**Kick-off: six-axis servo robot arm kit**

A supplier of teaching kits to technical schools wants a desktop robot arm with six servo-driven joints, which students build and then program. The supplier adds its own controller, pump and lessons. We make 1,500 kits a year.

**The arm must**
- lift 0.1 kg, with the part's centre up to 20 mm from the gripped face, and hold it at any angle for a minute
- pick parts off the bench anywhere from 180 to 270 mm from its turning axis, over at least 150 degrees
- keep a held part at its angle when only the shoulder moves, since first lessons drive one joint at a time
- let students fit other tools later
- take no more than 100 x 110 mm of a plywood bench board, to which it may be screwed
- weigh under 850 g
- have no sharp edges; it works in a dry classroom.

**It must fit**
- the controller: one 6 V, 15 A supply, six channels of at most 3 A each
- the pump: 0.47 bar below atmosphere, hose of 3 mm bore
- the supplier's two stock servos, both with 180 degrees of travel. Standard: 62 g, case 40 x 20.5 mm, ear holes 49 x 10 mm apart, 2.2 N m and 2.85 A stalled at 6 V. Micro: 13 g, case 22.5 x 12 mm, holes 28 mm apart, 0.18 N m and 0.8 A stalled. How many of each is our choice.

Screws and bearings must be trade sizes that a school can reorder.

**Cost and making**

The aim is 90 euros a kit ex works, servos included. We are a small sheet-metal and turning shop, with 5,000 euros for tooling on the whole kit. Students have hexagon keys, screwdrivers and pliers; any pressing or bonding is done here.

**Design reasoning**

## What 0.1 kg does to six joints

A suction cup suits the pump. Its lip comes 59 mm from the wrist's pitch axis, so the part's centre can be 79 mm out. I allow 180 g for forearm tube, wrist and tool, 110 g for the elbow box with its servo, and 75 g for the upper arm and linkage. A minute's hold should stay below half of stall: 1.1 N m for a standard servo, 0.09 N m for a micro.

The supply limits the choice. Five standard servos and one micro draw 5 x 2.85 + 0.8 = 15.05 A stalled, which is over 15 A. Four and two draw 13.0 A. The micros go to the last two joints, where mass costs most.

| Joint | Servo | Worst need | Half of stall |
|---|---|---|---|
| Base | standard | 0.45 N m, to accelerate the stretched arm at 5 m/s² | 1.1 |
| Shoulder | standard | 0.40 N m | 1.1 |
| Elbow | standard | 0.1 x 9.81 x 0.249 + 0.18 x 9.81 x 0.170 = 0.54 N m | 1.1 |
| Roll | standard | 0.09 N m, tool bent sideways | 1.1 |
| Pitch | micro | 0.077 (part) + 0.011 (tool) = 0.088 N m | 0.09 |
| Tool | micro | friction and the part's inertia | 0.09 |

Pitch sets the payload.

## Moving the shoulder without tilting the part

| Question | Option | Result |
|---|---|---|
| Elbow drive | servo at the elbow | the part tilts with the shoulder, which must hold about 1.0 N m |
| | **servo on the turret, crank and link** | the forearm keeps its angle; the shoulder holds 0.40 N m |
| Turret support | on the servo's output | 1.2 N m of tilt goes into a plastic gear cover |
| | **thin ball bearing, 30 x 42 x 7** | 1.2 / 0.036 = 33 N on each side of the ball circle |
| Holding the base | loose, weighted | the stretched arm's centre of mass lies about 145 mm ahead, the base's edge 47.5 |
| | **screwed feet** | at most about 21 N on a pair of screws |
| Structure | moulded plastic | 17 moulds from 5,000 euros leaves 294 each |
| | printed plastic | 25,500 pieces a year; at an hour each, three machines day and night |
| | 2 mm steel sheet | adds about 440 g to 700 |
| | **folded aluminium sheet** | no tooling of its own |

Crank and elbow lever are both 28 mm long, so the forearm copies the crank's angle. At the elbow's stop the link passes only 12 mm from the pivot. A servo giving 2.5 N m, its stall on a higher supply, then puts 2.5 / 0.01205 = 207 N on the link. Its MF126 bearings are rated at 295 N static.

The upper arm is 96 mm long, and the wrist sits 170 mm ahead of the elbow. With elbow travel from -60 to 66 degrees, the upright cup reaches the bench from about 150 to 305 mm from the turning axis.

## Letting folded sheet be inaccurate

Folds vary by tenths of a millimetre, and bearings don't forgive that. Each pivot pair therefore has one side that fixes and one that floats or is adjusted.

- **Shoulder.** The near flange of the upper arm is screwed to the servo's horn. The far flange runs on a small bearing in line with the elbow servo. The far cheek slides 1.3 mm each way in slots until its hub meets that bearing.
- **Elbow.** One axle is pressed through the arm. The near bearing is clamped on it; the far one can move at least 0.8 mm each way.
- **Base.** The servo's spline has no screw and has 0.7 mm of float in its horn, so only the slewing bearing sets the turret's height.
- **Roll.** The spindle slides in its bearing, and the servo settles on the axis before its screws are tightened.

The seven bearing seats in sheet are reamed after any folding, for 0.015 mm of interference.

## Threads one sheet deep

Strength doesn't set the sheet's thickness: one flange of the upper arm takes 2.5 N m at about 23 MPa at its weakest section, beside the horn's bore, and 5052-H32 yields at about 160. The standard servos' screws do. They go into M4 threads tapped in 2 mm sheet, nearly three turns, so nobody has to hold nuts behind them. They are tightened to 0.8 N m, about 1,000 N each. That puts about 50 MPa on the servos' plastic ears; their creep must be worked out, and washers added if needed. The threads should strip at about 2,100 N, an estimate to be tested. The base has no such threads and is 1.5 mm thick.

## Pieces

| Pieces | Material | Process | What it asks of the shape |
|---|---|---|---|
| Base, cheeks, upper arm, elbow box, roll servo plate, wrist fork, wrist cradle, cup bracket | aluminium 5052-H32 | laser cut, folded | inside radius of one thickness; holes near folds made afterwards |
| Turret floor, base servo plate, clamp disc, bearing ring, crank, link, two tool discs | aluminium 5052-H32 | laser cut flat | tapped or reamed where needed |
| Forearm tube | aluminium 6063-T6 | sawn from drawn tube | square ends, two holes |
| Slewing hub, roll spindle, coupling, tube plug, ring sleeves, idler hub, cup holder | aluminium 6061-T6 | turned | main diameters in one chucking |
| Elbow axle, link pins | stainless steel 303 | turned | press seats, tapped ends |

All these pieces are tumbled, which takes off the laser's edges. Sheet, tube, idler hub and cup holder are anodised as well.

Bought are the six servos with horns, eight ball bearings, the bellows cup, hose and fittings, standoffs, screws, wraps and ties. One sheet thickness for every sheet piece but the base serves the 90 euros, as do stock servos and the absence of moulds.

## Six leads and a hose through moving joints

The leads of the last three servos cross the shoulder close to its axis, where lean changes their length least. The shoulder and elbow leads bow out in front of the turret. All six leave behind it, with a loop on the bench for turning. Ties hold the runs at the tube, the upper arm and the turret. The hose passes outside the wrist fork, because the tool discs sweep the gap inside. Servos are to be ordered with leads cut to length, so there are no joints along the way.

The elbow is the tightest place: the two wrist leads have 217 mm there for an estimated need of 207. A trial through the full travel must confirm that before leads are ordered.

## Building and repairing it with hand tools

We press the bearings, axle and link pins and bond the tube's plugs here. The student then:

1. centres every servo, and builds the slewing bearing under the turret floor
2. adds the base servo, the near cheek and the upper arm
3. slides in the far cheek until its hub seats, then nuts the turret to the base
4. fits the elbow box, link, wrist and tool
5. lays the leads and hose, and screws the base down.

The shoulder horn's screws sit inside the arm. A 2 mm key reaches them through four 2.4 mm holes in the far flange, and the spline's screw through the far bearing's bore. To change a servo at the shoulder, the link is unscrewed, the turret comes off the base and the far cheek off the turret; the servo is then freed from its horn and drawn out sideways. Screws in tapped holes need a drop of plastic-safe thread locker.

## Check against the brief

| Target | Verdict |
|---|---|
| 0.1 kg, centre 20 mm out | to be tested: 0.088 N m worked out at the pitch joint against 0.09, without the drag of hose and leads |
| Held for a minute | to be tested: pitch servo temperature, and how far the soft cup droops when held sideways |
| 180 to 270 mm from the axis | met: about 150 to 305 |
| 150 degrees | met: 180 |
| Part keeps its angle when the shoulder moves | met, within the elbow's travel |
| Other tools | met: four M2.5 threads on a 14 mm square; all six channels are taken, so a servo claw needs a seventh |
| 100 x 110 mm | met: 84 x 95 for the base; leads and hose lie loose behind it |
| Under 850 g | about 700 g estimated; to be weighed |
| 6 V, 15 A, 3 A a channel | met: 13.0 A in all, 2.85 A at most |
| Pump and hose | met: barbs for 3 mm bore; the cup is rated at 11 N, and the part needs 1.5 N at 5 m/s², or 1.5 / 0.5 = 3 N when friction holds it sideways |
| Both stock servos | sizes met: four standard, two micro; open: the supplier must be asked whether they come with leads of 250 to 750 mm; if not, extensions must be added |
| No sharp edges | tumbled; to be checked by hand |
| Dry classroom | met: anodised aluminium and blackened screws need nothing more indoors |
| Trade sizes | met: metric screws M2 to M4, catalogue bearings; open: ISO 7380 has no M3x5 or M3x18, so change these lengths or name a stockist |
| Hand tools only | met for access, with pressing and bonding done here; open: a plain key can't set 0.8 N m, so a torque key must come with the kit |
| Tooling within 5,000 euros | not costed; jigs only |
| 90 euros | not costed: bought parts, jigs and shop hours for 1,500 kits a year must be priced before release |

These weak spots remain, and the supplier must agree to the limits that they put on its controller:
- The pitch joint has almost no holding margin, so the controller must keep the loaded cup below 5 m/s². That takes 0.13 N m. If hose and leads drag by more than the 0.002 N m left when holding, the tool must get lighter or shorter.
- There are no brakes. Without power the arm sags; a rest or balance springs must be worked out.
- The elbow servo's 180 degrees don't cover every pairing of shoulder and elbow angles; the controller must limit them.
- Only 0.8 mm of metal remains between the far shoulder bearing and the key holes.

One more is a need missed: crank and link run open and can crush a student's finger, so hands stay out while it is powered. Before release both need a guard through their whole travel, which the model below doesn't have yet. Its shape and fixing are still to be worked out: a guard that swings with the upper arm finds only 5 mm between the crank and its servo's case, and it must also clear the hose under the crank and the elbow box's tail, which swings down behind the link.

design.py (build123d, millimetres) builds the pieces and their assembly, and ends with product, the parts list, where each made piece names the folder of its shop programs. Its other words: bodies: what moves as one, the first standing still; joins: how the copies of a body hold; joints: a tree, each at 0 in the pose drawn; stops: copies that meet at the end of a range; loops: pins that close a linkage; cables: drawn only; order: each copy with the way it comes from, and how far; show: about six seconds of the product at work; stands: false if it is held, hung or bolted down; mounted: what a wall, door or bench holds; in_place: wound, tied or threaded where it sits; yearly: how many are made in a year; spec: the ratings, loads, sizes and flows of such a product; turn: leaves its place by turning; drives: what moves each axis; tools: tool points with their payload; tolerances: datums, sizes and fits that matter, by piece. Part 1 of 3:

FILE: design.py
"""A six-axis desktop arm of folded aluminium sheet, with hobby servos and a suction cup.

Every link is drawn in its own frame: X across the arm (+X is the shoulder servo's side), Y toward the rear, Z up.
"""
from math import acos, atan2, cos, degrees, hypot, radians, sin

from build123d import *


# Pose
SLEW, LEAN, ELBOW, ROLL, PITCH, SPIN = -26, -43, 55, 1, -15, 8

# Axes
SHOULDER_Y, SHOULDER_Z = -44.5, 79  # from the slewing axis and the table
ARM_LENGTH, ELBOW_Y = 96, -2.5  # the elbow, from the shoulder
ROLL_Z = 20.5  # the tube's axis above the elbow
WRIST_Y = -170  # the wrist ahead of the elbow
LEVER = 28  # crank and elbow lever of the parallelogram
LEAN_RANGE, CRANK_RANGE = (-60, 120), (-105, 75)  # where the two shoulder servos' 180 degrees lie

# Sheet and holes
T = 2
BEND_R = 2  # one thickness, the least that 5052 bears
BEND = BEND_R + T
M2_CLEAR, M25_CLEAR, M3_CLEAR, M4_CLEAR = 2.2, 2.8, 3.4, 4.2
TIE_HOLE = 3.2  # holes and slots for cable ties and accessories
LEAD_IN, BORE_LEAD_IN = 0.4, 0.3
TAP_RUN_OUT = 1.5  # drilled beyond a blind thread
NUT_M2, NUT_M3, NUT_M4 = 1.6, 2.4, 3.2  # heights
PRESS = 0.015  # interference of a bearing's seat in sheet (N7), all that its thin ring bears
TIGHT, SLIP = 0.007, 0.02  # interference (k5) and play of a shaft in its inner race
RACE_STEP = 0.5  # a shoulder that touches the inner race only

# Standard servo: origin on the output's axis, in the ears' mounting face; the long end lies toward -X
SERVO_L, SERVO_W, SERVO_AXIS = 40, 20.5, 9.5
SERVO_MID = SERVO_AXIS - SERVO_L / 2
SERVO_UP, SERVO_STEP, SERVO_DOWN = 9, 6.5, 31.5
SERVO_SEAMS = (-4.5, -24)
SERVO_EARS, EAR_T, EAR_PITCH = 55, 3, (49, 10)
SERVO_HOLES = [(SERVO_MID + i * EAR_PITCH[0] / 2, j * EAR_PITCH[1] / 2) for i in (-1, 1) for j in (-1, 1)]
SERVO_EAR_HOLE, SERVO_WINDOW = 4.5, (SERVO_L + 1.5, SERVO_W + 0.7)  # the window lets a servo settle, and its horn pass
SERVO_LEAD = (SERVO_AXIS + 1.5, 0, -27)  # mouth of the grommet
SPLINE_D, SPLINE_TEETH, SPLINE_FROM, SPLINE_TO = 5.9, 25, 9.4, 12.8
HORN_D, HORN_T, HORN_FACE, HORN_R, HORN_PILOT = 20, 2.5, 14, 7, 8
HORN_HOLES = [(HORN_R * cos(radians(a)), HORN_R * sin(radians(a))) for a in (45, 135, 225, 315)]
HORN_BORE = HORN_PILOT + 0.2  # in the piece that the horn drives

# Micro servo, in the same frame
MICRO_L, MICRO_W, MICRO_AXIS = 22.5, 12, 6
MICRO_MID = MICRO_AXIS - MICRO_L / 2
MICRO_UP, MICRO_COLLAR, MICRO_DOWN = 4, 7.2, 19
MICRO_EARS, MICRO_EAR_T, MICRO_PITCH = 32, 2.4, 28
MICRO_HOLES = [(MICRO_MID + i * MICRO_PITCH / 2, 0) for i in (-1, 1)]
MICRO_WINDOW, MICRO_WINDOW_R = (MICRO_L + 0.4, MICRO_W + 0.3), 1.2
MICRO_LEAD = (MICRO_AXIS, 0, -15.5)
MICRO_SPLINE_D, MICRO_TEETH, MICRO_TO = 4.8, 21, 10
MICRO_HUB_D, MICRO_HUB_FROM, MICRO_ARM_FROM, MICRO_ARM_T, MICRO_WEB = 6.7, 7.8, 9.8, 2, 0.6  # its horns
MICRO_HUB_BORE = MICRO_HUB_D + 0.1
MICRO_ARM, MICRO_ARM_ANGLE = 10.5, 22  # the pitch horn's screw
TOOL_ARM, TOOL_ARM_ANGLE = 8, 22.5  # the tool horn's two screws

# Ball bearings: bore, outside, width, flange diameter, flange thickness
SLEW_BEARING = (30, 42, 7, 0, 0)  # 6806
ROLL_BEARING = (12, 21, 5, 23, 1.1)  # F6801
LINK_BEARING = (6, 12, 4, 13.6, 0.8)  # MF126, 295 N static; the stalled elbow servo puts 207 N on the link
IDLER_BEARING = (4, 10, 4, 11.6, 0.8)  # MF104, 270 N static; its seat lies inside the driver's holes
PIVOT_BEARING = (4, 11, 4, 12.5, 1)  # F694
FLOAT = 0.8  # of a far bearing along its pin, each way: it takes up the error of the folds

# Base
BASE_T = BASE_R = 1.5
BASE_X, BASE_W, BASE_L, BASE_H = -8, 80, 75, 20.5  # BASE_X: its middle, from the slewing axis
BASE_TAB, BASE_NOTCH = (84, 28), (74, 50)  # width and length of the side tabs, and of the waist
BASE_SLOTS, BASE_SLOT_L = (74, 14), 6
BASE_HOLES, BASE_HOLE_D = [(-21.5, -12.5), (-33, -0.5), (-33, 6.5), (-42, 2.5)], 2.5
FOOT_L, FOOT_HOLE_Y, FOOT_HOLES_X = 10, 6, (-30.5, -24.5, 22, 28)
FOLD_SLOTS = ((-10.5, 16), (15.5, 7))  # middle and width of the cable slots in the foot's fold
FOLD_SLOT_Z, FOLD_SLOT_R = 5.3, 1.6

# Slewing bearing and its mounts
POST_H, POST_R, POST_ANGLE = 3, 12, 70  # brass standoffs under the hub
POSTS = [(POST_R, 0), (0, POST_R), (-POST_R, 0), (0, -POST_R)]
RING_Z = BASE_H + POST_H
SLEW_Z = RING_Z + T
FLOOR_Z = SLEW_Z + SLEW_BEARING[2]
HUB_D, DISC_BORE, HEAD_ROOM = 33.5, 12, 6.5
RING_D, RING_BORE, RING_EAR = 47, 38.5, 3.6
NIP = 0.2  # hub and sleeves end short of the slewing bearing's races, so that the narrowest are still clamped
SLEEVE_D, SLEEVE_BORE, SLEEVE_L = 6, 3.1, SLEW_BEARING[2] - NIP  # four sleeves centre the outer race, and stop the ring after its nip
PILLAR_R, PILLAR_H = (SLEW_BEARING[1] + SLEEVE_D) / 2 + 0.03, 10  # their screws carry the base servo's plate
PILLARS = [(PILLAR_R * cos(radians(a)), PILLAR_R * sin(radians(a))) for a in (-45, -135, 62, 118)]
PLATE_Z = FLOOR_Z + T + NUT_M3 + PILLAR_H
SPLINE_FLOAT = 0.7  # the base servo's spline has no screw and slides in its horn, so that only the slewing bearing sets the height
HUB_TOP = PLATE_Z + T - HORN_FACE - SPLINE_FLOAT
PLATE_FRONT, PLATE_SHOULDER, PLATE_REAR, PLATE_W, PLATE_NECK = -39.5, -21, 34, 42, 25
TAIL_Y, TRUNK_TIE_X, HOSE_TIE_X = 30, 6, 15
PLATE_TIES = [(side * x, TAIL_Y) for x in (TRUNK_TIE_X, HOSE_TIE_X) for side in (-1, 1)]

# Upper arm, crank and link
ARM_W, ARM_FRONT = 26, -11.5
ARM_FOOT_R, ARM_FOOT_FRONT, ARM_TOP, ARM_TOP_REAR = 11.5, -9, ARM_LENGTH + 7, 8.5
WEB_FROM, WEB_TO, WEB_NOTCH = 2.5, 81, (8, 3)
ARM_HOLES, ARM_HOLE_D = ((0, 64.5), (0, 76)), 4.5
ARM_TIE = (3, 38)  # in the far flange
DRIVER_HOLE = 2.4  # in the far flange, for a straight 2 mm hexagon key
BOX_W = 41
AXLE_NEAR = BOX_W / 2 + PIVOT_BEARING[4] - PIVOT_BEARING[2]  # the near bearing is clamped on this end; the far one floats
AXLE_FAR = FLOAT - AXLE_NEAR
AXLE_COLLAR, AXLE_HOLES, AXLE_PRESS = 8, (6.5, 6), 0.03  # holes in the near and the far flange
CRANK_X = -BOX_W / 2  # the crank lies in the plane of the box's far wall
CRANK_R, CRANK_END = 11, 5
PIN_L = RACE_STEP + LINK_BEARING[2]
PIN_X = CRANK_X + T + PIN_L  # flanged face of the link's bearings
LINK_X = PIN_X - LINK_BEARING[4] - T
LINK_W, LINK_END, LINK_BOW = 8, 8, 5  # the bow clears the idler hub
IDLER_X = -ARM_W / 2 - IDLER_BEARING[4]
RACE_NECK = 7.6  # of the shoulders beside an MF126

# Turret: a floor, and two cheeks that stand on it with their feet
NEAR_X, FAR_X = ARM_W / 2 + HORN_FACE, CRANK_X - HORN_FACE  # outer faces of the cheeks
CHEEK_R, SERVO_TILT = 20, 42
FLOOR_FRONT, FLOOR_REAR, FLOOR_X, NOSE_Y, NOSE_X = -35.5, 25.5, (-29, 23.5), -40.5, (-17, 13)
CHEEK_KNEE, CHEEK_REAR, CHEEK_TAIL, CHEEK_HOLE = 41, 22, (13, 52), (17, 45)
NOSE_HOLES = [(-9.5, -35.5), (4.5, -35.5)]
FOOT_Z, FOOT_EDGE, FOOT_NOTCH = FLOOR_Z + T, 4.5, (21.5, -21.5, -12.5)  # the notch clears the front pillar
NEAR_SCREWS, FAR_SCREWS = ([(x, y) for y in (-29.5, 17.5)] for x in (19.5, -24))
FOOT_TRAVEL = 1.3  # each way: the far cheek slides until the idler hub meets its bearing, and is tightened there

# Elbow box and roll drive
BOX_FRONT, BOX_BOTTOM, BOX_TOP, BOX_LIP = -18, 4, 36.5, 0
BOX_PEAK, BOX_TAIL, BOX_REAR, TAIL_BOTTOM = 26, (30.5, 30.5), 43.5, 6
LUG_R, TAIL_HOLE, TAIL_SLOT = 7.5, (39.5, 26.5), (39.5, 16.5)
LIP_SLOT = 20
ELBOW_OPEN = -60  # the other end of the elbow's travel
ELBOW_STOP, STOP_X = 66, (4.5, 9)  # a foot on the box's front wall lands on the arm's web
STOP_Z = (ELBOW_Y - ARM_FRONT) * sin(radians(ELBOW_STOP)) - (ARM_LENGTH - WEB_TO) * cos(radians(ELBOW_STOP))
HOSE_WAY, LEAD_WAY, LEAD_X = 7, 9, -7.5  # tops of the ways beside it: at the stop 6.4 are left for the hose and 6.9 for the leads
MOUNT_Y, MOUNT_TOP, MOUNT_BOTTOM = 19, 60, 2.5  # front face and outline of the roll servo's plate
TAB_Z, TAB_REAR = (9, 24.5), 29.5  # its two folded tabs
MOUNT_SCREWS = [(25, 12.2), (25, 20.7)]
ROLL_FLANGE_Y = BOX_FRONT - ROLL_BEARING[4]
ROLL_HORN_Y = MOUNT_Y + T - HORN_FACE
SPINDLE_Y, CROSS_SCREW_Y = BOX_FRONT - 2, -0.5  # the rear face of the spindle's collar, and the screw that drives it

# Forearm tube and wrist
TUBE_D, TUBE_WALL = 25, 1
PLUG_D, PLUG_L, SPINDLE_PLUG = 22.8, 12, 16  # both plugs are bonded in with epoxy, and clocked by a screw
COLLAR = 1  # the tube's ends stop on the plugs' collars
FORK_W, FORK_H, FORK_FRONT, FORK_BACK, FORK_LIP = 36, 27, -12, 34.5, 24.5  # from the wrist axis
FORK_HOLES, FORK_WINDOW = [(y, 9.5) for y in (-5.5, -0.3, 4.9)], (25.5, 5.5)
FORK_SCREW_X, FORK_PILOT = 7.5, 8
TUBE_REAR, TUBE_FRONT = SPINDLE_Y - COLLAR, WRIST_Y + FORK_BACK + COLLAR
TUBE_SCREWS = (TUBE_FRONT + 5, TUBE_REAR - 8)  # on the underside
CRADLE_NEAR, CRADLE_FAR = FORK_W / 2 - MICRO_HUB_FROM, -10.5
PIVOT_HOLE = 3.1  # for a shoulder screw, on which the fork's bearing floats
CRADLE_FRONT, CRADLE_REAR, CRADLE_FLOOR, CRADLE_TOP, CRADLE_BOSS = -23, 12.5, -8, 4, 6
ARM_SCREW = (-MICRO_ARM * cos(radians(MICRO_ARM_ANGLE)), -MICRO_ARM * sin(radians(MICRO_ARM_ANGLE)))

# Tool
DISC_D, DISC_R, DISC_GAP = 30, 12, NUT_M3 + 1
DISC_Z = CRADLE_FLOOR - MICRO_ARM_FROM  # underside of the drive disc
FLANGE_Z = DISC_Z - DISC_GAP - T  # underside of the tool disc
DISC_SCREWS, TOOL_SCREWS = [(0, -DISC_R), (0, DISC_R)], [(-DISC_R, 0), (DISC_R, 0)]  # the second pair, for other tools, only locates the cup's bracket
TOOL_ARM_SCREWS = [(side * TOOL_ARM * cos(radians(TOOL_ARM_ANGLE)), side * TOOL_ARM * sin(radians(TOOL_ARM_ANGLE))) for side in (1, -1)]
STUD_AT, STUD_H, STUD_TAPPED = 7, 5, 3.5
STUDS = [(i * STUD_AT, j * STUD_AT) for i in (-1, 1) for j in (-1, 1)]
BRACKET_Z = FLANGE_Z - STUD_H
BRACKET_W, BRACKET_L, BRACKET_H = 24, 27, 12
SKIRT_HOLES_X, SKIRT_HOLES_Z, SKIRT_HOLE_D, SKIRT_SLOT = (-8.2, 8.2), -7.8, 3, 9.5
FINGER_SPAN, FINGER_W, FINGER_GAP = 38, 4.5, 5.5
HOLDER_AF, HOLDER_L, HOLDER_STUD, PORT_Z, PORT_DEPTH = 12, 12, 6.5, -4.5, 3
BARB_L = 13
CUP_D, CUP_FOLD, CUP_NECK, CUP_H = 20, 17, 15, 16.5

# Leads, their spiral wraps and the hose
WIRE, HOSE_D = 1.2, 5
WRAP_BORE, TRUNK_BORE, WRAP_WALL, WRAP_GAP = 4.6, 8.2, 0.5, 1.3
WRAP_D = WRAP_BORE + 2 * WRAP_WALL
TIE_W, TIE_T, TIE_HEAD, TIE_EYE = 2.5, 1, (5, 3.6, 4.7), 7  # cable ties
NEAR_WRAP = [(48.5, -60, 92), (33, -67.5, 90), (20, -72, 86.5), (9.5, -74.5, 82.5), (4, -73, 78.5), (3, -69, 75)]  # on the turret
FAR_WRAP = [(-53, -61, 93), (-43, -64.5, 93.5), (-33, -67, 92), (-20, -69.5, 87.5), (-9, -70.5, 83), (-2, -68.5, 78.5)]
WRIST_WRAP = [(25, -14.5, 7.5), (22.5, -11.5, 15.5), (20, -5.5, 19.5), (18, 1.5, 19.3), (14.8, 7.5, 16.3), (12.8, 12, 12)]  # on the fork
TRUNK_WRAP = [(-4, 13, 96), (-4, 21.5, 89.5), (-2.5, 22.5, 78), (-0.5, 23.5, 66.5), (0, TAIL_Y, 58), (0, 39, 52), (-4, 49, 43)]  # behind the turret, and turning with it
LEAD_LOOP = [(16.5, 76, 16), (16, 96, 5), (13, 116, 4), (8, 136, 4), (1, 146, 4), (-11, 147, 4), (-18, 137, 4), (-18, 124, 4)]  # slack for slewing, on the table
HOSE_LOOP = [(-12, 66, 27), (-28, 78, 13), (-47, 96, 4), (-52, 118, 2.6), (-52, 140, 2.6), (-57, 152, 2.6), (-69, 157, 2.6), (-81, 152, 2.6), (-86, 140, 2.6)]  # likewise
PLUG_ROW, PLUG_PITCH = (-16, 96), 9
HOSE_END = (-86, 116, HOSE_D / 2)


# ---------------------------------------------------------------- sketches and features

STANDING, HANGING = (Align.CENTER, Align.CENTER, Align.MIN), (Align.CENTER, Align.CENTER, Align.MAX)


def outline(*corners):
    """A closed outline through (x, y) or (x, y, corner radius)."""
    points = [c[:2] for c in corners]
    if sum(a[0] * b[1] - a[1] * b[0] for a, b in zip(points, points[1:] + points[:1])) < 0:
        points.reverse()
    with BuildSketch() as sketch:
        Polygon(*points, align=None)
        for x, y, radius in (c for c in corners if len(c) == 3):
            fillet(sketch.vertices().sort_by_distance((x, y, 0))[0], radius)
    return sketch.sketch


def both_sides(*corners):
    """An outline that is symmetric about its Y axis, from the corners of its +X half."""
    return outline(*corners, *[(-c[0], *c[1:]) for c in reversed(corners)])


def lobe(centre, radius, a, b):
    """A round end about centre, with tangents to the points a and b (counter-clockwise: a, round end, b)."""
    def touch(p, way):
        angle = atan2(p[1] - centre[1], p[0] - centre[0]) + way * acos(radius / hypot(p[0] - centre[0], p[1] - centre[1]))
        return centre[0] + radius * cos(angle), centre[1] + radius * sin(angle)

    with BuildSketch() as sketch:
        with BuildLine():
            Polyline(touch(b, -1), b, a, touch(a, 1))
            TangentArc(touch(a, 1), touch(b, -1), tangent=Vector(touch(a, 1)) - Vector(a))
        make_face()
    return sketch.sketch


def fold(centre, a, b, radius=BEND_R, thickness=T):
    """Section of a right-angle bend about centre, between the outward directions a and b."""
    with BuildSketch(Plane(centre, x_dir=a, z_dir=Vector(a).cross(Vector(b)))) as sketch:
        Circle(radius + thickness)
        Circle(radius, mode=Mode.SUBTRACT)
        Rectangle(20, 20, align=Align.MIN, mode=Mode.INTERSECT)
    return sketch.sketch


def fold_slot(centre, a, b, widths, radius=BEND_R, thickness=T):
    """The room of a slot in such a bend; widths: along the bend, at even steps from a to b."""
    along = Vector(a).cross(Vector(b))
    with BuildPart() as slot:
        for k, width in enumerate(widths):
            angle = radians(90 * k / (len(widths) - 1))
            outward = Vector(a) * cos(angle) + Vector(b) * sin(angle)
            with BuildSketch(Plane(Vector(centre) + outward * (radius + thickness / 2), x_dir=along, z_dir=along.cross(outward))):
                Rectangle(width, thickness + 1)
        loft()
    return slot.part


def press_seat(d):
    """The room of a reamed hole through one sheet, with its lead-in, hanging from z = 0."""
    with BuildPart() as hole:
        Cylinder(d / 2, T, align=HANGING)
        Cone(d / 2, d / 2 + BORE_LEAD_IN, BORE_LEAD_IN, align=HANGING)
    return hole.part


def serration(diameter, teeth):
    """Corners of a servo spline."""
    radii = (diameter / 2, diameter / 2 - 0.25)
    return [(radii[k % 2] * cos(radians(180 * k / teeth)), radii[k % 2] * sin(radians(180 * k / teeth))) for k in range(2 * teeth)]


def servo_seat():
    """Window, rib slots and M4 holes for a standard servo.

     Each strips at about 2100 N and carries 25 N: tighten to 0.8 N m, which is 1000 N."""
    with BuildSketch() as sketch:
        with Locations((SERVO_MID, 0)):
            RectangleRounded(*SERVO_WINDOW, 0.8)
            SlotOverall(SERVO_L + 11, 2.2)
        with Locations(*SERVO_HOLES):
            Circle(4 / 2)
    return sketch.sketch


def micro_seat():
    """Window and screw holes for a micro servo."""
    with BuildSketch() as sketch:
        with Locations((MICRO_MID, 0)):
            RectangleRounded(*MICRO_WINDOW, MICRO_WINDOW_R)
        with Locations(*MICRO_HOLES):
            Circle(M2_CLEAR / 2)
    return sketch.sketch


def blind_thread(d, depth):
    """The room of a blind M3 or M4 hole and its tap drill, hanging from z = 0."""
    with BuildPart() as hole:
        Cylinder(d / 2, depth, align=HANGING)
        Cylinder({3: 2.5, 4: 3.3}[d] / 2, depth + TAP_RUN_OUT, align=HANGING)
    return hole.part


def across(x):
    """The plane square to X at x; its own axes are Y and Z."""
    return Plane.YZ.offset(x)


def facing(y):
    """The plane square to Y at y; its own axes are X and Z, and it looks forward."""
    return Plane.XZ.offset(-y)


# ---------------------------------------------------------------- base and turret

def make_base():
    bend, half, wall = BASE_R + BASE_T, BASE_W / 2, BASE_L / 2
    toe, (tab_x, tab_y), (waist_x, waist_y) = wall + FOOT_L, [v / 2 for v in BASE_TAB], [v / 2 for v in BASE_NOTCH]
    side = [(half, wall - bend), (half, waist_y + 2), (waist_x, waist_y), (waist_x, tab_y), (tab_x, tab_y, 1)]
    with BuildPart() as base:
        with BuildSketch(facing(BASE_T - wall)):  # front wall
            with Locations((BASE_X, BASE_H / 2)):
                Rectangle(BASE_W, BASE_H - 2 * bend)
        extrude(amount=BASE_T)
        extrude(fold((BASE_X, bend - wall, BASE_H - bend), (0, 0, 1), (0, -1, 0), BASE_R, BASE_T), half, both=True)
        extrude(fold((BASE_X, -wall - BASE_R, bend), (0, 1, 0), (0, 0, -1), BASE_R, BASE_T), half, both=True)
        with BuildSketch():  # foot
            with Locations((BASE_X, 0)):
                add(outline((-half, -wall - BASE_R), (-half, 2 - toe, 1), (4 - half, 2 - toe), (5.5 - half, -toe), (4, -toe), (6, 2 - toe),
                            (18.5, 2 - toe), (19, -toe), (half - 8, -toe), (half - 6.5, 2 - toe), (half, 2 - toe, 1), (half, -wall - BASE_R)))
            with Locations(*[(BASE_X + x, -wall - FOOT_HOLE_Y) for x in FOOT_HOLES_X]):
                RectangleRounded(TIE_HOLE, 4, 1.2, mode=Mode.SUBTRACT)
        extrude(amount=BASE_T)
        for x, width in FOLD_SLOTS:
            with BuildSketch(facing(BASE_T - wall)):
                with Locations((BASE_X + x, 0)):
                    add(both_sides((width / 2, bend), (width / 2, FOLD_SLOT_Z, FOLD_SLOT_R)))
            extrude(amount=BASE_T, mode=Mode.SUBTRACT)
            widths = (width, width - 0.6, width - 2 * FOLD_SLOT_R)
            add(fold_slot((BASE_X + x, -wall - BASE_R, bend), (0, 1, 0), (0, 0, -1), widths, BASE_R, BASE_T), mode=Mode.SUBTRACT)
        mirror(about=Plane.XZ)  # the rear wall and foot are as the front ones
        with BuildSketch(Plane.XY.offset(BASE_H - BASE_T)):  # top
            with Locations((BASE_X, 0)):
                add(both_sides(*side, *[(c[0], -c[1], *c[2:]) for c in reversed(side)]))
                with GridLocations(*BASE_SLOTS, 2, 2):
                    SlotOverall(BASE_SLOT_L, TIE_HOLE, mode=Mode.SUBTRACT)
            with Locations(*BASE_HOLES):
                Circle(BASE_HOLE_D / 2, mode=Mode.SUBTRACT)
            with PolarLocations(POST_R, len(POSTS), POST_ANGLE):
                Circle(M3_CLEAR / 2, mode=Mode.SUBTRACT)
        extrude(amount=BASE_T)
    return base.part


def make_clamp_disc():
    """Bears on the slewing bearing's inner race from below"""
    with BuildPart() as disc:
        with BuildSketch():
            Circle(HUB_D / 2)
            Circle(DISC_BORE / 2, mode=Mode.SUBTRACT)
            with Locations(*HORN_HOLES):
                Circle(HEAD_ROOM / 2, mode=Mode.SUBTRACT)
            with Locations(*POSTS):
                Circle(M3_CLEAR / 2, mode=Mode.SUBTRACT)
        extrude(amount=T)
    return disc.part


HUB_FLANGE, HUB_SEAT = HUB_TOP - FLOOR_Z, SLEW_BEARING[0] + TIGHT
HUB_L = HUB_FLANGE + SLEW_BEARING[2] - NIP  # short of the race, so that the clamp disc squeezes it


def make_slewing_hub():
    """Carries the inner race and the base servo's horn; its top lies on z = 0"""
    with BuildPart() as hub:
        Cylinder(HUB_D / 2, HUB_FLANGE, align=HANGING)
        Cylinder(HUB_SEAT / 2, HUB_L, align=HANGING)
        Hole(HORN_BORE / 2)
        chamfer(hub.faces().sort_by(Axis.Z)[0].outer_wire().edges() + hub.faces().sort_by(Axis.Z)[-1].outer_wire().edges(), LEAD_IN)
        with Locations(*HORN_HOLES):
            Hole(TIE_HOLE / 2)
        with Locations(*POSTS):
            Hole(3 / 2)
    return hub.part


def make_bearing_ring():
    """Draws the outer race up against the turret's floor. It springs by the sleeves' nip; they take the rest of the screws' pull."""
    with BuildPart() as ring:
        with BuildSketch():
            Circle(RING_D / 2)
            with Locations(*PILLARS):
                Circle(RING_EAR)
            Circle(RING_BORE / 2, mode=Mode.SUBTRACT)
            with Locations(*PILLARS):
                Circle(TIE_HOLE / 2, mode=Mode.SUBTRACT)
        extrude(amount=T)
    return ring.part


def make_ring_sleeve():
    with BuildPart() as sleeve:
        Cylinder(SLEEVE_D / 2, SLEEVE_L, align=STANDING)
        Hole(SLEEVE_BORE / 2)
    return sleeve.part


def make_turret_floor():
    (left, right), nose, corner = FLOOR_X, FLOOR_FRONT - NOSE_Y, FLOOR_REAR - CHEEK_REAR
    with BuildPart() as floor:
        with BuildSketch():
            add(outline((left + corner, FLOOR_REAR), (left, CHEEK_REAR), (left, FLOOR_FRONT), (NOSE_X[0], FLOOR_FRONT), (NOSE_X[0] + nose, NOSE_Y, 1),
                        (NOSE_X[1] - nose, NOSE_Y, 1), (NOSE_X[1], FLOOR_FRONT), (right, FLOOR_FRONT), (right, CHEEK_REAR), (right - corner, FLOOR_REAR)))
            Circle(RING_BORE / 2, mode=Mode.SUBTRACT)
            with Locations(*PILLARS, *NOSE_HOLES, *NEAR_SCREWS):
                Circle(TIE_HOLE / 2, mode=Mode.SUBTRACT)
            with Locations(*FAR_SCREWS):
                SlotCenterToCenter(2 * FOOT_TRAVEL, M3_CLEAR, mode=Mode.SUBTRACT)
        extrude(amount=T)
    return floor.part


CHEEK_SEAT = Location((SHOULDER_Y, SHOULDER_Z), 180 - SERVO_TILT)
CHEEK_SERVO_HOLES = [tuple((CHEEK_SEAT * Pos(*hole)).position)[:2] for hole in SERVO_HOLES]


def cheek(side, face, screws):
    """A shoulder servo's wall, with its outer face at x = face and its foot folded inward."""
    heel, toe, root = face - side * BEND, screws[0][0] - side * FOOT_EDGE, FOOT_Z + BEND
    notch, notch_from, notch_to = side * FOOT_NOTCH[0], *FOOT_NOTCH[1:]
    with BuildPart() as wall:
        with BuildSketch(Plane.XY.offset(FOOT_Z)):  # foot
            add(outline((heel, FLOOR_FRONT), (toe, FLOOR_FRONT), (toe, notch_from), (notch, notch_from, 1.5), (notch, notch_to, 1.5), (toe, notch_to),
                        (toe, CHEEK_REAR), (heel, CHEEK_REAR)))
            Circle(RING_BORE / 2, mode=Mode.SUBTRACT)
            with Locations(*screws):
                Circle(TIE_HOLE / 2, mode=Mode.SUBTRACT)
        extrude(amount=T)
        extrude(fold((heel, (FLOOR_FRONT + CHEEK_REAR) / 2, root), (0, 0, -1), (side, 0, 0)), (CHEEK_REAR - FLOOR_FRONT) / 2, both=True)
        with BuildSketch(across(face)):
            add(outline((FLOOR_FRONT, CHEEK_KNEE), (FLOOR_FRONT, root), (CHEEK_REAR, root), (CHEEK_REAR, CHEEK_TAIL[1], 3), CHEEK_TAIL))
            add(lobe((SHOULDER_Y, SHOULDER_Z), CHEEK_R, CHEEK_TAIL, (FLOOR_FRONT, CHEEK_KNEE)))
            with Locations(CHEEK_SEAT):
                add(servo_seat(), mode=Mode.SUBTRACT)
            with Locations(CHEEK_HOLE):
                Circle(TIE_HOLE / 2, mode=Mode.SUBTRACT)
        extrude(amount=-side * T)
    return wall.part


def make_near_cheek():
    return cheek(1, NEAR_X, NEAR_SCREWS)


def make_far_cheek():
    return cheek(-1, FAR_X, FAR_SCREWS)


def make_base_servo_plate():
    """Holds the base servo; leads and hose are tied to its tail."""
    neck, half, shoulder = PLATE_NECK / 2, PLATE_W / 2, PLATE_SHOULDER
    with BuildPart() as plate:
        with BuildSketch():
            add(both_sides((neck - 3, PLATE_FRONT), (neck, PLATE_FRONT + 3), (neck + 0.5, shoulder - 1.5), (half, shoulder, 3), (half, shoulder + 9, 3),
                           (neck + 2, shoulder + 12), (neck + 2, -shoulder - 12), (half, -shoulder - 9, 3), (half, PLATE_REAR, 1.5)))
            with Locations(Location((0, 0), 90)):
                add(servo_seat(), mode=Mode.SUBTRACT)
            with Locations(*PILLARS, *PLATE_TIES):
                Circle(TIE_HOLE / 2, mode=Mode.SUBTRACT)
        extrude(amount=T)
    return plate.part


# ---------------------------------------------------------------- upper arm and elbow linkage

PIN_RELIEF = 4.5  # radius, in the far flange's rear edge: the link pins' heads swing in there at the ends of the elbow's travel
PIN_ENDS = [(y + LEVER * cos(radians(a)), z + LEVER * sin(radians(a))) for y, z, a in ((0, 0, ELBOW_STOP), (ELBOW_Y, ARM_LENGTH, ELBOW_OPEN))]


def make_upper_arm():
    """A channel, open to the rear; origin on the shoulder axis."""
    flat, root, notch = ARM_W / 2 - BEND, ARM_FRONT + BEND, WEB_NOTCH[0] / 2
    chord = (ARM_FOOT_R ** 2 - ARM_FOOT_FRONT ** 2) ** 0.5
    with BuildPart() as arm:
        with BuildSketch(facing(ARM_FRONT + T)):  # web, notched for the hose at both ends
            add(both_sides((notch - 1, WEB_TO - WEB_NOTCH[1], 1.5), (notch, WEB_TO), (flat, WEB_TO), (flat, WEB_FROM), (5, WEB_FROM), (5, WEB_FROM + 2.5, 1.5)))
        extrude(amount=T)
        for side in (-1, 1):
            extrude(fold((side * flat, root, (WEB_FROM + WEB_TO) / 2), (0, -1, 0), (side, 0, 0)), (WEB_TO - WEB_FROM) / 2, both=True)
        with BuildSketch(across(ARM_W / 2 - T), across(-ARM_W / 2)) as flanges:
            with BuildLine():
                Polyline((ARM_FOOT_R, 0), (ARM_TOP_REAR, ARM_TOP), (root, ARM_TOP), (root, WEB_FROM), (ARM_FOOT_FRONT, WEB_FROM - 2), (ARM_FOOT_FRONT, -chord))
                ThreePointArc((ARM_FOOT_FRONT, -chord), (0, -ARM_FOOT_R), (ARM_FOOT_R, 0))
            make_face()
            fillet(flanges.vertices().group_by(Axis.Y)[-1], 6)
            with Locations(*ARM_HOLES):
                Circle(ARM_HOLE_D / 2, mode=Mode.SUBTRACT)
        extrude(amount=T)
        with BuildSketch(across(ARM_W / 2 - T)):  # the shoulder horn's pilot and screws
            Circle(HORN_BORE / 2)
            with Locations(*HORN_HOLES):
                Circle(TIE_HOLE / 2)
        with BuildSketch(across(-ARM_W / 2)):
            with Locations(*HORN_HOLES):  # they let the driver through to the horn's screws
                Circle(DRIVER_HOLE / 2)
            with Locations((ELBOW_Y, ARM_LENGTH)):
                Circle(AXLE_HOLES[1] / 2)
            with Locations(ARM_TIE):
                Circle(TIE_HOLE / 2)
            with Locations(*PIN_ENDS):
                Circle(PIN_RELIEF)
        extrude(amount=T, mode=Mode.SUBTRACT)
        with Locations(Plane((ARM_W / 2, ELBOW_Y, ARM_LENGTH), z_dir=(1, 0, 0))):
            add(press_seat(AXLE_HOLES[0]), mode=Mode.SUBTRACT)
        with Locations(Plane((-ARM_W / 2, 0, 0), z_dir=(-1, 0, 0))):
            add(press_seat(IDLER_BEARING[1] - PRESS), mode=Mode.SUBTRACT)
    return arm.part


def make_crank():
    """Flat on z = 0, with its pin toward +X."""
    with BuildPart() as crank:
        with BuildSketch():
            add(lobe((0, 0), CRANK_R, (LEVER, CRANK_END), (LEVER, -CRANK_END)))
            with Locations((LEVER, 0)):
                Circle(CRANK_END)
                Circle(TIE_HOLE / 2, mode=Mode.SUBTRACT)
            Circle(HORN_BORE / 2, mode=Mode.SUBTRACT)
            with Locations(*HORN_HOLES):
                Circle(TIE_HOLE / 2, mode=Mode.SUBTRACT)
        extrude(amount=T)
    return crank.part


IDLER_SHOULDER = IDLER_X - CRANK_X - T
IDLER_DISC, IDLER_NECK, IDLER_PILOT, IDLER_RECESS = 2.5, 5.6, 0.8, (6.2, 1)  # the neck bears on the inner race only
IDLER_STUB, IDLER_L = IDLER_BEARING[0] - SLIP, IDLER_SHOULDER + IDLER_BEARING[2]


def make_idler_hub():
    """Screwed to the horn over the crank (z = 0); its stub carries the upper arm's far flange."""
    with BuildPart() as hub:
        Cylinder(HORN_D / 2, IDLER_DISC, align=STANDING)
        Cylinder(IDLER_NECK / 2, IDLER_SHOULDER, align=STANDING)
        Cylinder(IDLER_STUB / 2, IDLER_L, align=STANDING)
        chamfer(hub.faces().sort_by(Axis.Z)[-1].edges(), LEAD_IN)
        Cylinder(HORN_PILOT / 2, IDLER_PILOT, align=HANGING)
        with Locations((0, 0, -IDLER_PILOT)):  # room for the head of the spline's screw
            Cylinder(IDLER_RECESS[0] / 2, IDLER_RECESS[1], align=STANDING, mode=Mode.SUBTRACT)
        with Locations(*HORN_HOLES):
            Hole(TIE_HOLE / 2)
    return hub.part


LINK_EYES = [(0, 0), (ELBOW_Y, ARM_LENGTH)]


def make_link():
    """The long side of the parallelogram, flat on z = 0"""
    (x0, y0), (x1, y1), half = *LINK_EYES, LINK_W / 2
    with BuildPart() as link:
        with BuildSketch():
            add(outline((x0 + half, y0), (x0 + LINK_BOW + half, y0 + 18, 20), (x1 + LINK_BOW + half, y1 - 18, 20), (x1 + half, y1),
                        (x1 - half, y1), (x1 + LINK_BOW - half, y1 - 19, 12), (x0 + LINK_BOW - half, y0 + 19, 12), (x0 - half, y0)))
            with Locations(*LINK_EYES):
                Circle(LINK_END)
        extrude(amount=T)
        with Locations(*[(x, y, T) for x, y in LINK_EYES]):
            add(press_seat(LINK_BEARING[1] - PRESS), mode=Mode.SUBTRACT)
    return link.part


PIN_D = LINK_BEARING[0] + TIGHT


def make_link_pin():
    """Pressed through a link bearing up to its head, and screwed to the crank or lever at z = 0"""
    with BuildPart() as pin:
        Cylinder(PIN_D / 2, PIN_L, align=STANDING)
        with Locations((0, 0, PIN_L)):
            Cylinder(RACE_NECK / 2, RACE_STEP, align=STANDING)
        chamfer(pin.faces().sort_by(Axis.Z)[0].edges(), BORE_LEAD_IN)
        Hole(3 / 2)
    return pin.part


AXLE_NECK, AXLE_TAPPED = 6, 9.5
AXLE_SEATS = [d + AXLE_PRESS for d in AXLE_HOLES]
AXLE_STEP = ARM_W / 2 - T - 0.5


def make_elbow_axle():
    """Pressed through both flanges of the upper arm, up to its collar; Z is the arm's X"""
    with BuildPart() as axle:
        for d, start, end in ((AXLE_SEATS[1], AXLE_FAR, AXLE_STEP), (AXLE_SEATS[0], AXLE_STEP, ARM_W / 2)):
            with Locations((0, 0, start)):
                Cylinder(d / 2, end - start, align=STANDING)
        chamfer(axle.faces().sort_by(Axis.Z)[0].edges(), BORE_LEAD_IN)
        with Locations((0, 0, ARM_W / 2)):
            Cylinder(AXLE_COLLAR / 2, AXLE_NEAR - RACE_STEP - ARM_W / 2, align=STANDING)
        with Locations((0, 0, AXLE_NEAR)):
            Cylinder(AXLE_NECK / 2, RACE_STEP, align=HANGING)
            add(blind_thread(4, AXLE_TAPPED), mode=Mode.SUBTRACT)
        with Locations(Plane((0, 0, AXLE_FAR), z_dir=(0, 0, -1))):
            add(blind_thread(3, AXLE_TAPPED), mode=Mode.SUBTRACT)
    return axle.part


# ---------------------------------------------------------------- elbow box and forearm

def make_elbow_box():
    """Front wall, two sides and a top lip; origin on the elbow axis."""
    flat, root, crown = BOX_W / 2 - BEND, BOX_FRONT + BEND, BOX_TOP - BEND
    side_top, lip = crown - 0.5, BOX_W / 2 - T - 0.6
    with BuildPart() as box:
        with BuildSketch(facing(BOX_FRONT + T)):  # front wall
            ways = [(LEAD_X - 4.5, BOX_BOTTOM, 1), (LEAD_X - 3.5, LEAD_WAY, 2), (LEAD_X + 2, LEAD_WAY, 2), (-3, HOSE_WAY, 2), (STOP_X[0] - 1, HOSE_WAY, 2)]
            stop = [(STOP_X[0], STOP_Z, 0.5), (STOP_X[1], STOP_Z, 1), (STOP_X[1] + 2, BOX_BOTTOM, 1)]
            add(outline((0.5 - flat, crown), (-flat, side_top), (-flat, BOX_BOTTOM), *ways, *stop, (flat, BOX_BOTTOM), (flat, side_top), (flat - 0.5, crown)))
        extrude(amount=T)
        for side in (-1, 1):
            extrude(fold((side * flat, root, (BOX_BOTTOM + side_top) / 2), (0, -1, 0), (side, 0, 0)), (side_top - BOX_BOTTOM) / 2, both=True)
        extrude(fold((0, root, crown), (0, -1, 0), (0, 0, 1)), flat - 0.5, both=True)
        add(fold_slot((0, root, crown), (0, -1, 0), (0, 0, 1), [LIP_SLOT - less for less in (2.6, 0.6, 0, 0.6, 2.6)]), mode=Mode.SUBTRACT)
        with BuildSketch(Plane.XY.offset(BOX_TOP - T)):  # lip
            add(both_sides((flat - 0.5, root), (lip, root + 2), (lip, BOX_LIP, 1), (3.5, BOX_LIP), (3.5, BOX_LIP - 3.5, 1)))
        extrude(amount=T)
        with BuildSketch(across(BOX_W / 2 - T), across(-BOX_W / 2)):  # sides
            add(outline((root, BOX_BOTTOM), (root + 1.5, BOX_BOTTOM), (LUG_R + 1, BOX_BOTTOM), (LUG_R + 3, TAIL_BOTTOM), (BOX_REAR, TAIL_BOTTOM, 3.5), (BOX_REAR, BOX_TAIL[1], 3.5),
                        BOX_TAIL, (BOX_PEAK, BOX_TOP, 2), (root, BOX_TOP, 1)))
            add(lobe((0, 0), LUG_R, (root + 1.5, BOX_BOTTOM), (LUG_R + 1, BOX_BOTTOM)))
            with Locations(*MOUNT_SCREWS, TAIL_HOLE):
                Circle(M3_CLEAR / 2, mode=Mode.SUBTRACT)
            with Locations(TAIL_SLOT):
                RectangleRounded(TIE_HOLE, 9, 1.2, mode=Mode.SUBTRACT)
        with BuildSketch(across(-BOX_W / 2)):  # the elbow lever, on the far side
            add(lobe((LEVER, 0), CRANK_END, (LEVER - 13, TAIL_BOTTOM), (LEVER + 9, TAIL_BOTTOM)))
            with Locations((LEVER, 0)):
                Circle(TIE_HOLE / 2, mode=Mode.SUBTRACT)
        extrude(amount=T)
        with Locations(*[Plane((side * BOX_W / 2, 0, 0), z_dir=(side, 0, 0)) for side in (-1, 1)]):
            add(press_seat(PIVOT_BEARING[1] - PRESS), mode=Mode.SUBTRACT)
        with Locations(Plane((0, BOX_FRONT, ROLL_Z), z_dir=(0, -1, 0))):
            add(press_seat(ROLL_BEARING[1] - PRESS), mode=Mode.SUBTRACT)
    return box.part


def make_roll_servo_plate():
    """Stands across the elbow box on two tapped tabs; origin on the elbow axis."""
    wide, root, (low, high) = BOX_W / 2 - T, MOUNT_Y + BEND, TAB_Z
    half = wide - BEND
    with BuildPart() as plate:
        with BuildSketch(facing(MOUNT_Y + T)):
            add(both_sides((9.5, MOUNT_BOTTOM), (half, low), (half, MOUNT_TOP - 3), (half - 3, MOUNT_TOP)))
            with Locations(Location((0, ROLL_Z), -90)):
                add(servo_seat(), mode=Mode.SUBTRACT)
        extrude(amount=T)
        for side in (-1, 1):
            extrude(fold((side * half, root, (low + high) / 2), (0, -1, 0), (side, 0, 0)), (high - low) / 2, both=True)
        with BuildSketch(across(wide - T), across(-wide)):  # tabs
            add(outline((root, low), (TAB_REAR, low, 3), (TAB_REAR, high, 3), (root, high)))
            with Locations(*MOUNT_SCREWS):
                Circle(3 / 2, mode=Mode.SUBTRACT)
        extrude(amount=T)
    return plate.part


SPINDLE_SCREWS, SPINDLE_TAPPED = (TUBE_SCREWS[1] - SPINDLE_Y, CROSS_SCREW_Y - SPINDLE_Y), 8
JOURNAL_D, JOURNAL_L = ROLL_BEARING[0] - SLIP, 7  # it floats in its bearing: the roll servo holds the forearm lengthwise
COUPLING_BORE, COUPLING_L = 8, 15.5
TAIL_D, TAIL_END = COUPLING_BORE - 0.03, ROLL_HORN_Y - 3 - SPINDLE_Y


def make_roll_spindle():
    """Plug in the tube's rear end; journal and tail run along +Z from its collar"""
    with BuildPart() as spindle:
        Cylinder(JOURNAL_D / 2, JOURNAL_L, align=STANDING)
        chamfer(spindle.faces().sort_by(Axis.Z)[-1].edges(), LEAD_IN)
        Cylinder(TAIL_D / 2, TAIL_END, align=STANDING)
        Cylinder(TUBE_D / 2, COLLAR, align=HANGING)
        Cylinder(PLUG_D / 2, COLLAR + SPINDLE_PLUG, align=HANGING)
        chamfer(spindle.faces().sort_by(Axis.Z)[0].edges() + spindle.faces().sort_by(Axis.Z)[-1].edges(), LEAD_IN)
        with Locations(Plane((0, -PLUG_D / 2, SPINDLE_SCREWS[0]), z_dir=(0, -1, 0))):
            add(blind_thread(3, SPINDLE_TAPPED), mode=Mode.SUBTRACT)
        with Locations(Plane((0, 0, SPINDLE_SCREWS[1]), z_dir=(0, 1, 0))):
            Hole(3 / 2)
    return spindle.part


COUPLING_Y = ROLL_HORN_Y - COUPLING_L
COUPLING_SCREW, COUPLING_RECESS = CROSS_SCREW_Y - COUPLING_Y, 2


def make_roll_coupling():
    """Screwed to the roll horn with its +Z face; the spindle's tail slides into it"""
    with BuildPart() as coupling:
        Cylinder(HORN_D / 2, COUPLING_L, align=STANDING)
        Hole(COUPLING_BORE / 2)
        chamfer(coupling.faces().sort_by(Axis.Z)[0].inner_wires()[0].edges(), BORE_LEAD_IN)
        with Locations((0, 0, COUPLING_L)):
            Hole(HORN_BORE / 2, COUPLING_RECESS)
        with Locations(*HORN_HOLES):
            Hole(TIE_HOLE / 2)
        with BuildSketch(Plane.XZ):
            with Locations((0, COUPLING_SCREW)):
                Circle(TIE_HOLE / 2)
        extrude(amount=-HORN_D, mode=Mode.SUBTRACT)
    return coupling.part


TUBE_L = TUBE_REAR - TUBE_FRONT


def make_forearm_tube():
    """Along +Z from its front end."""
    with BuildPart() as tube:
        Cylinder(TUBE_D / 2, TUBE_L, align=STANDING)
        Hole(TUBE_D / 2 - TUBE_WALL)
        with BuildSketch(Plane.XZ):
            with Locations(*[(0, y - TUBE_FRONT) for y in TUBE_SCREWS]):
                Circle(TIE_HOLE / 2)
        extrude(amount=TUBE_D, mode=Mode.SUBTRACT)
    return tube.part


PLUG_BORE, PLUG_SCREW = 5, TUBE_SCREWS[0] - TUBE_FRONT + COLLAR


def make_tube_plug():
    """In the tube's front end; the fork bears on z = 0"""
    with BuildPart() as plug:
        Cylinder(PLUG_D / 2, PLUG_L, align=STANDING)
        Cylinder(TUBE_D / 2, COLLAR, align=STANDING)
        Cylinder(FORK_PILOT / 2, T, align=HANGING)
        chamfer(plug.faces().sort_by(Axis.Z)[0].edges() + plug.faces().sort_by(Axis.Z)[-1].edges(), LEAD_IN)
        Hole(PLUG_BORE / 2)
        with GridLocations(2 * FORK_SCREW_X, 0, 2, 1):
            Hole(3 / 2)
        with BuildSketch(Plane.XZ):
            with Locations((0, PLUG_SCREW)):
                Circle(3 / 2)
        extrude(amount=PLUG_D, mode=Mode.SUBTRACT)
    return plug.part

# ---------------------------------------------------------------- wrist and tool

def make_wrist_fork():
    """Back wall, two sides and a top lip; origin on the wrist axis."""
    flat, root, top = FORK_W / 2 - BEND, FORK_BACK - BEND, FORK_H / 2
    crown, lip = top + 0.5 - BEND, FORK_W / 2 - T - 0.6
    side_top = crown - 0.5
    with BuildPart() as fork:
        with BuildSketch(facing(FORK_BACK)):  # back wall
            add(both_sides((flat, -top), (flat, side_top), (flat - 0.5, crown)))
            Circle(FORK_PILOT / 2 + 0.1, mode=Mode.SUBTRACT)
            with GridLocations(2 * FORK_SCREW_X, 0, 2, 1):
                Circle(TIE_HOLE / 2, mode=Mode.SUBTRACT)
        extrude(amount=T)
        for side in (-1, 1):
            extrude(fold((side * flat, root, (side_top - top) / 2), (0, 1, 0), (side, 0, 0)), (side_top + top) / 2, both=True)
        extrude(fold((0, root, crown), (0, 1, 0), (0, 0, 1)), flat - 0.5, both=True)
        with BuildSketch(Plane.XY.offset(crown + BEND_R)):  # lip
            add(both_sides((flat - 0.5, root), (lip, root - 2), (lip, FORK_LIP), (2.5, FORK_LIP), (2.5, FORK_LIP + 3.5, 1.5)))
        extrude(amount=T)
        with BuildSketch(across(FORK_W / 2 - T), across(-FORK_W / 2)):  # sides
            add(outline((root, -top), (root, top, 1), (FORK_LIP, top), (FORK_LIP - 1.5, top - 1.8), (12.5, top - 1.8), (11, top),
                        (FORK_FRONT + 4, top, 1), (FORK_FRONT, top - 4.5, 1), (FORK_FRONT, 4.5 - top, 1), (FORK_FRONT + 4, -top, 1)))
            with Locations(*FORK_HOLES):
                Circle(3 / 2, mode=Mode.SUBTRACT)
            with Locations(FORK_WINDOW):
                RectangleRounded(5.5, 5, 1.5, mode=Mode.SUBTRACT)
        extrude(amount=T)
        with BuildSketch(across(FORK_W / 2 - T)):
            add(micro_seat(), rotation=180)
        extrude(amount=T, mode=Mode.SUBTRACT)
        with Locations(Plane((-FORK_W / 2, 0, 0), z_dir=(-1, 0, 0))):  # seat of the idler bearing
            add(press_seat(PIVOT_BEARING[1] - PRESS), mode=Mode.SUBTRACT)
    return fork.part


def make_wrist_cradle():
    """A channel that holds the tool servo; origin where the wrist axes meet."""
    left, right, root = CRADLE_FAR + BEND, CRADLE_NEAR - BEND, CRADLE_FLOOR + BEND_R
    middle, length = (CRADLE_FRONT + CRADLE_REAR) / 2, CRADLE_REAR - CRADLE_FRONT
    with BuildPart() as cradle:
        with BuildSketch(Plane.XY.offset(CRADLE_FLOOR - T)):
            add(outline((left, CRADLE_FRONT), (right, CRADLE_FRONT), (right, CRADLE_REAR), (left, CRADLE_REAR)))
            add(micro_seat(), rotation=90, mode=Mode.SUBTRACT)
        extrude(amount=T)
        extrude(fold((right, middle, root), (0, 0, -1), (1, 0, 0)), length / 2, both=True)
        extrude(fold((left, middle, root), (0, 0, -1), (-1, 0, 0)), length / 2, both=True)
        with BuildSketch(across(CRADLE_NEAR - T), across(CRADLE_FAR)):
            add(outline((CRADLE_FRONT, root), (CRADLE_REAR, root), (CRADLE_REAR, CRADLE_TOP - 4, 1), (CRADLE_REAR - 3.5, CRADLE_TOP, 1),
                        (CRADLE_FRONT + 3.5, CRADLE_TOP, 1), (CRADLE_FRONT, CRADLE_TOP - 4, 1)))
            Circle(CRADLE_BOSS)
        extrude(amount=T)
        with BuildSketch(across(CRADLE_NEAR - T)):  # the horn's hub and its screw
            Circle(MICRO_HUB_BORE / 2)
            with Locations(ARM_SCREW):
                Circle(M2_CLEAR / 2)
        with BuildSketch(across(CRADLE_FAR)):
            Circle(PIVOT_HOLE / 2)
        extrude(amount=T, mode=Mode.SUBTRACT)
    return cradle.part


def make_drive_disc():
    """Sits on the hub of the tool servo's horn, whose arms are screwed to its underside."""
    with BuildPart() as disc:
        with BuildSketch():
            Circle(DISC_D / 2)
            Circle(MICRO_HUB_BORE / 2, mode=Mode.SUBTRACT)
            with Locations(*DISC_SCREWS, *STUDS):
                Circle(TIE_HOLE / 2, mode=Mode.SUBTRACT)
            with Locations(*TOOL_ARM_SCREWS):
                Circle(2 / 2, mode=Mode.SUBTRACT)
        extrude(amount=T)
    return disc.part


def make_tool_disc():
    """The flange for a cup, magnet or claw."""
    with BuildPart() as disc:
        with BuildSketch():
            Circle(DISC_D / 2)
            Circle(8 / 2, mode=Mode.SUBTRACT)  # way for the spline's screw
            with Locations(*DISC_SCREWS, *TOOL_SCREWS):
                Circle(TIE_HOLE / 2, mode=Mode.SUBTRACT)
            with Locations(*STUDS):
                Circle(2.5 / 2, mode=Mode.SUBTRACT)
        extrude(amount=T)
    return disc.part


def make_cup_bracket():
    """Two slotted skirts and two pairs of fingers that guard the barbs; its top lies on z = 0."""
    half, flat_x, flat_y = BRACKET_W / 2, FINGER_SPAN / 2 - BEND, BRACKET_L / 2 - BEND
    inner, outer = FINGER_GAP / 2, FINGER_GAP / 2 + FINGER_W
    with BuildPart() as bracket:
        with BuildSketch(Plane.XY.offset(-T)):
            Rectangle(BRACKET_W, 2 * flat_y)
            Rectangle(2 * flat_x, 2 * outer)
            Circle(M4_CLEAR / 2, mode=Mode.SUBTRACT)
            with Locations(*STUDS):
                Circle(M25_CLEAR / 2, mode=Mode.SUBTRACT)
            with Locations(*TOOL_SCREWS):
                Circle(TIE_HOLE / 2, mode=Mode.SUBTRACT)
        extrude(amount=T)
        for side in (-1, 1):
            extrude(fold((0, side * flat_y, -BEND), (0, 0, 1), (0, side, 0)), half, both=True)
            for y in (-inner - FINGER_W / 2, inner + FINGER_W / 2):
                extrude(fold((side * flat_x, y, -BEND), (0, 0, 1), (side, 0, 0)), FINGER_W / 2, both=True)
        with BuildSketch(facing(BRACKET_L / 2), facing(T - BRACKET_L / 2)):  # skirts
            add(both_sides((half, -BEND), (half, 3 - BRACKET_H, 1), (half - 3, -BRACKET_H, 1)))
            with Locations((0, SKIRT_HOLES_Z)):
                SlotOverall(SKIRT_SLOT, TIE_HOLE, mode=Mode.SUBTRACT)
            with Locations(*[(x, SKIRT_HOLES_Z) for x in SKIRT_HOLES_X]):
                Circle(SKIRT_HOLE_D / 2, mode=Mode.SUBTRACT)
        with BuildSketch(across(FINGER_SPAN / 2 - T), across(-FINGER_SPAN / 2)):  # fingers
            for side in (-1, 1):
                add(outline((side * inner, -BEND), (side * inner, 1 - BRACKET_H, 1), (side * outer, 1 - BRACKET_H, 1), (side * outer, -BEND)))
        extrude(amount=T)
    return bracket.part


PORT_TAPPED, HOLDER_DRILLED, HOLDER_CHAMFER = PORT_DEPTH + 1.2, 6.5, 0.5  # the cup's port is drilled into the cross bore


def make_cup_holder():
    """Hexagon with an M4 stud, two M5 side ports and an M5 port for the cup; its shoulder lies on z = 0."""
    with BuildPart() as holder:
        with BuildSketch():
            RegularPolygon(HOLDER_AF / 2, 6, major_radius=False)
        extrude(amount=-HOLDER_L)
        Cylinder(4 / 2, HOLDER_STUD, align=STANDING)
        chamfer(holder.faces().sort_by(Axis.Z)[-1].edges(), HOLDER_CHAMFER)
        with Locations(Plane((0, 0, -HOLDER_L), z_dir=(0, 0, -1)), *[Plane((0, side * HOLDER_AF / 2, PORT_Z), z_dir=(0, side, 0)) for side in (1, -1)]):
            Cylinder(5 / 2, PORT_TAPPED, align=HANGING, mode=Mode.SUBTRACT)
            Cylinder(4.2 / 2, HOLDER_DRILLED, align=HANGING, mode=Mode.SUBTRACT)
    return holder.part


# ---------------------------------------------------------------- bought parts

def make_servo_top():
    """Gear cover with the mounting ears."""
    with BuildPart() as top:
        with BuildSketch(Plane.XY.offset(SERVO_SEAMS[0])):
            with Locations((SERVO_MID, 0)):
                RectangleRounded(SERVO_L, SERVO_W, 1.5)
        extrude(amount=SERVO_STEP - SERVO_SEAMS[0])
        fillet(top.faces().sort_by(Axis.Z)[-1].edges(), 0.8)
        with BuildSketch(Plane.XY.offset(SERVO_STEP)):  # hump over the gears
            add(outline((-24, -9.2, 1), (8.5, -9.2, 8), (8.5, 9.2, 8), (-24, 9.2, 1)))
        with BuildSketch(Plane.XY.offset(SERVO_UP)):
            add(outline((-22, -8.2, 1), (7.8, -8.2, 7.2), (7.8, 8.2, 7.2), (-22, 8.2, 1)))
        loft()
        with BuildSketch():  # ears
            with Locations((SERVO_MID, 0)):
                RectangleRounded(SERVO_EARS, 18.5, 1.5)
            with Locations(*SERVO_HOLES):
                Circle(SERVO_EAR_HOLE / 2, mode=Mode.SUBTRACT)
            with Locations((SERVO_MID, 0)):
                with GridLocations(SERVO_EARS, EAR_PITCH[1], 2, 2):
                    Rectangle(4, 2.4, mode=Mode.SUBTRACT)
        extrude(amount=-EAR_T)
        with BuildSketch(Plane.XZ):  # ribs
            with Locations((SERVO_MID, 0)):
                add(both_sides((SERVO_L / 2 + 5, 0), (SERVO_L / 2 - 0.5, 2.2)))
        extrude(amount=0.75, both=True)
        with Locations((0, 0, SERVO_UP)):
            Hole(SPLINE_D / 2 + 0.35, 7)
    return top.part


def make_servo_middle():
    """Aluminium body round motor, potentiometer and board."""
    with BuildPart() as middle:
        with BuildSketch(Plane.XY.offset(SERVO_SEAMS[1])):
            with Locations((SERVO_MID, 0)):
                RectangleRounded(SERVO_L, SERVO_W, 1.5)
        extrude(amount=SERVO_SEAMS[0] - SERVO_SEAMS[1])
    return middle.part


def make_servo_bottom():
    """Bottom cover with the four case screws and the lead's grommet."""
    with BuildPart() as bottom:
        with BuildSketch(Plane.XY.offset(-SERVO_DOWN)):
            with Locations((SERVO_MID, 0)):
                RectangleRounded(SERVO_L, SERVO_W, 1.5)
        extrude(amount=SERVO_DOWN + SERVO_SEAMS[1])
        chamfer(bottom.faces().sort_by(Axis.Z)[0].edges(), 1.2)
        with Locations((SERVO_MID, 0, -SERVO_DOWN)):
            Cone(1, 0.6, 0.3, align=STANDING, mode=Mode.SUBTRACT)  # gate mark
            with GridLocations(SERVO_L - 4.6, SERVO_W - 4.6, 2, 2):
                Cylinder(2.6, 2, align=STANDING, mode=Mode.SUBTRACT)
        with Locations((SERVO_MID, 0, 0.5 - SERVO_DOWN)):
            with GridLocations(SERVO_L - 4.8, SERVO_W - 4.8, 2, 2):
                Cylinder(1.7, 1.5, align=STANDING)
                Box(2, 0.5, 1.4, mode=Mode.SUBTRACT)
                Box(0.5, 2, 1.4, mode=Mode.SUBTRACT)
        with BuildSketch(across(SERVO_AXIS)):
            with Locations((0, SERVO_LEAD[2])):
                RectangleRounded(6, 4.4, 1)
        extrude(amount=SERVO_LEAD[0] - SERVO_AXIS)
    return bottom.part


def splined_shaft(diameter, teeth, foot, start, end, screw):
    with BuildPart() as shaft:
        with Locations((0, 0, foot)):
            Cylinder(diameter / 2 + 0.3, start - foot, align=STANDING)
        with BuildSketch(Plane.XY.offset(start)):
            Polygon(*serration(diameter, teeth), align=None)
        extrude(amount=end - start)
        with Locations((0, 0, end)):
            Hole(screw / 2, 6)
    return shaft.part


def make_servo_output():
    return splined_shaft(SPLINE_D, SPLINE_TEETH, SERVO_UP - 7, SPLINE_FROM, SPLINE_TO, 3)


def make_servo_horn():
    """25-tooth disc horn; it has four tapped M3 holes on a 14 circle."""
    with BuildPart() as horn:
        with Locations((0, 0, HORN_FACE)):
            Cylinder(HORN_D / 2, HORN_T, align=HANGING)
        with Locations((0, 0, SPLINE_FROM)):
            Cylinder(HORN_PILOT / 2, HORN_FACE + 1 - SPLINE_FROM, align=STANDING)
        with BuildSketch(Plane.XY.offset(SPLINE_FROM)):
            Polygon(*serration(SPLINE_D, SPLINE_TEETH), align=None)
        extrude(amount=SPLINE_TO - SPLINE_FROM, mode=Mode.SUBTRACT)
        with Locations((0, 0, HORN_FACE + 1)):
            CounterBoreHole(TIE_HOLE / 2, 3, 1)
        with Locations(*HORN_HOLES):
            Hole(3 / 2)
    return horn.part
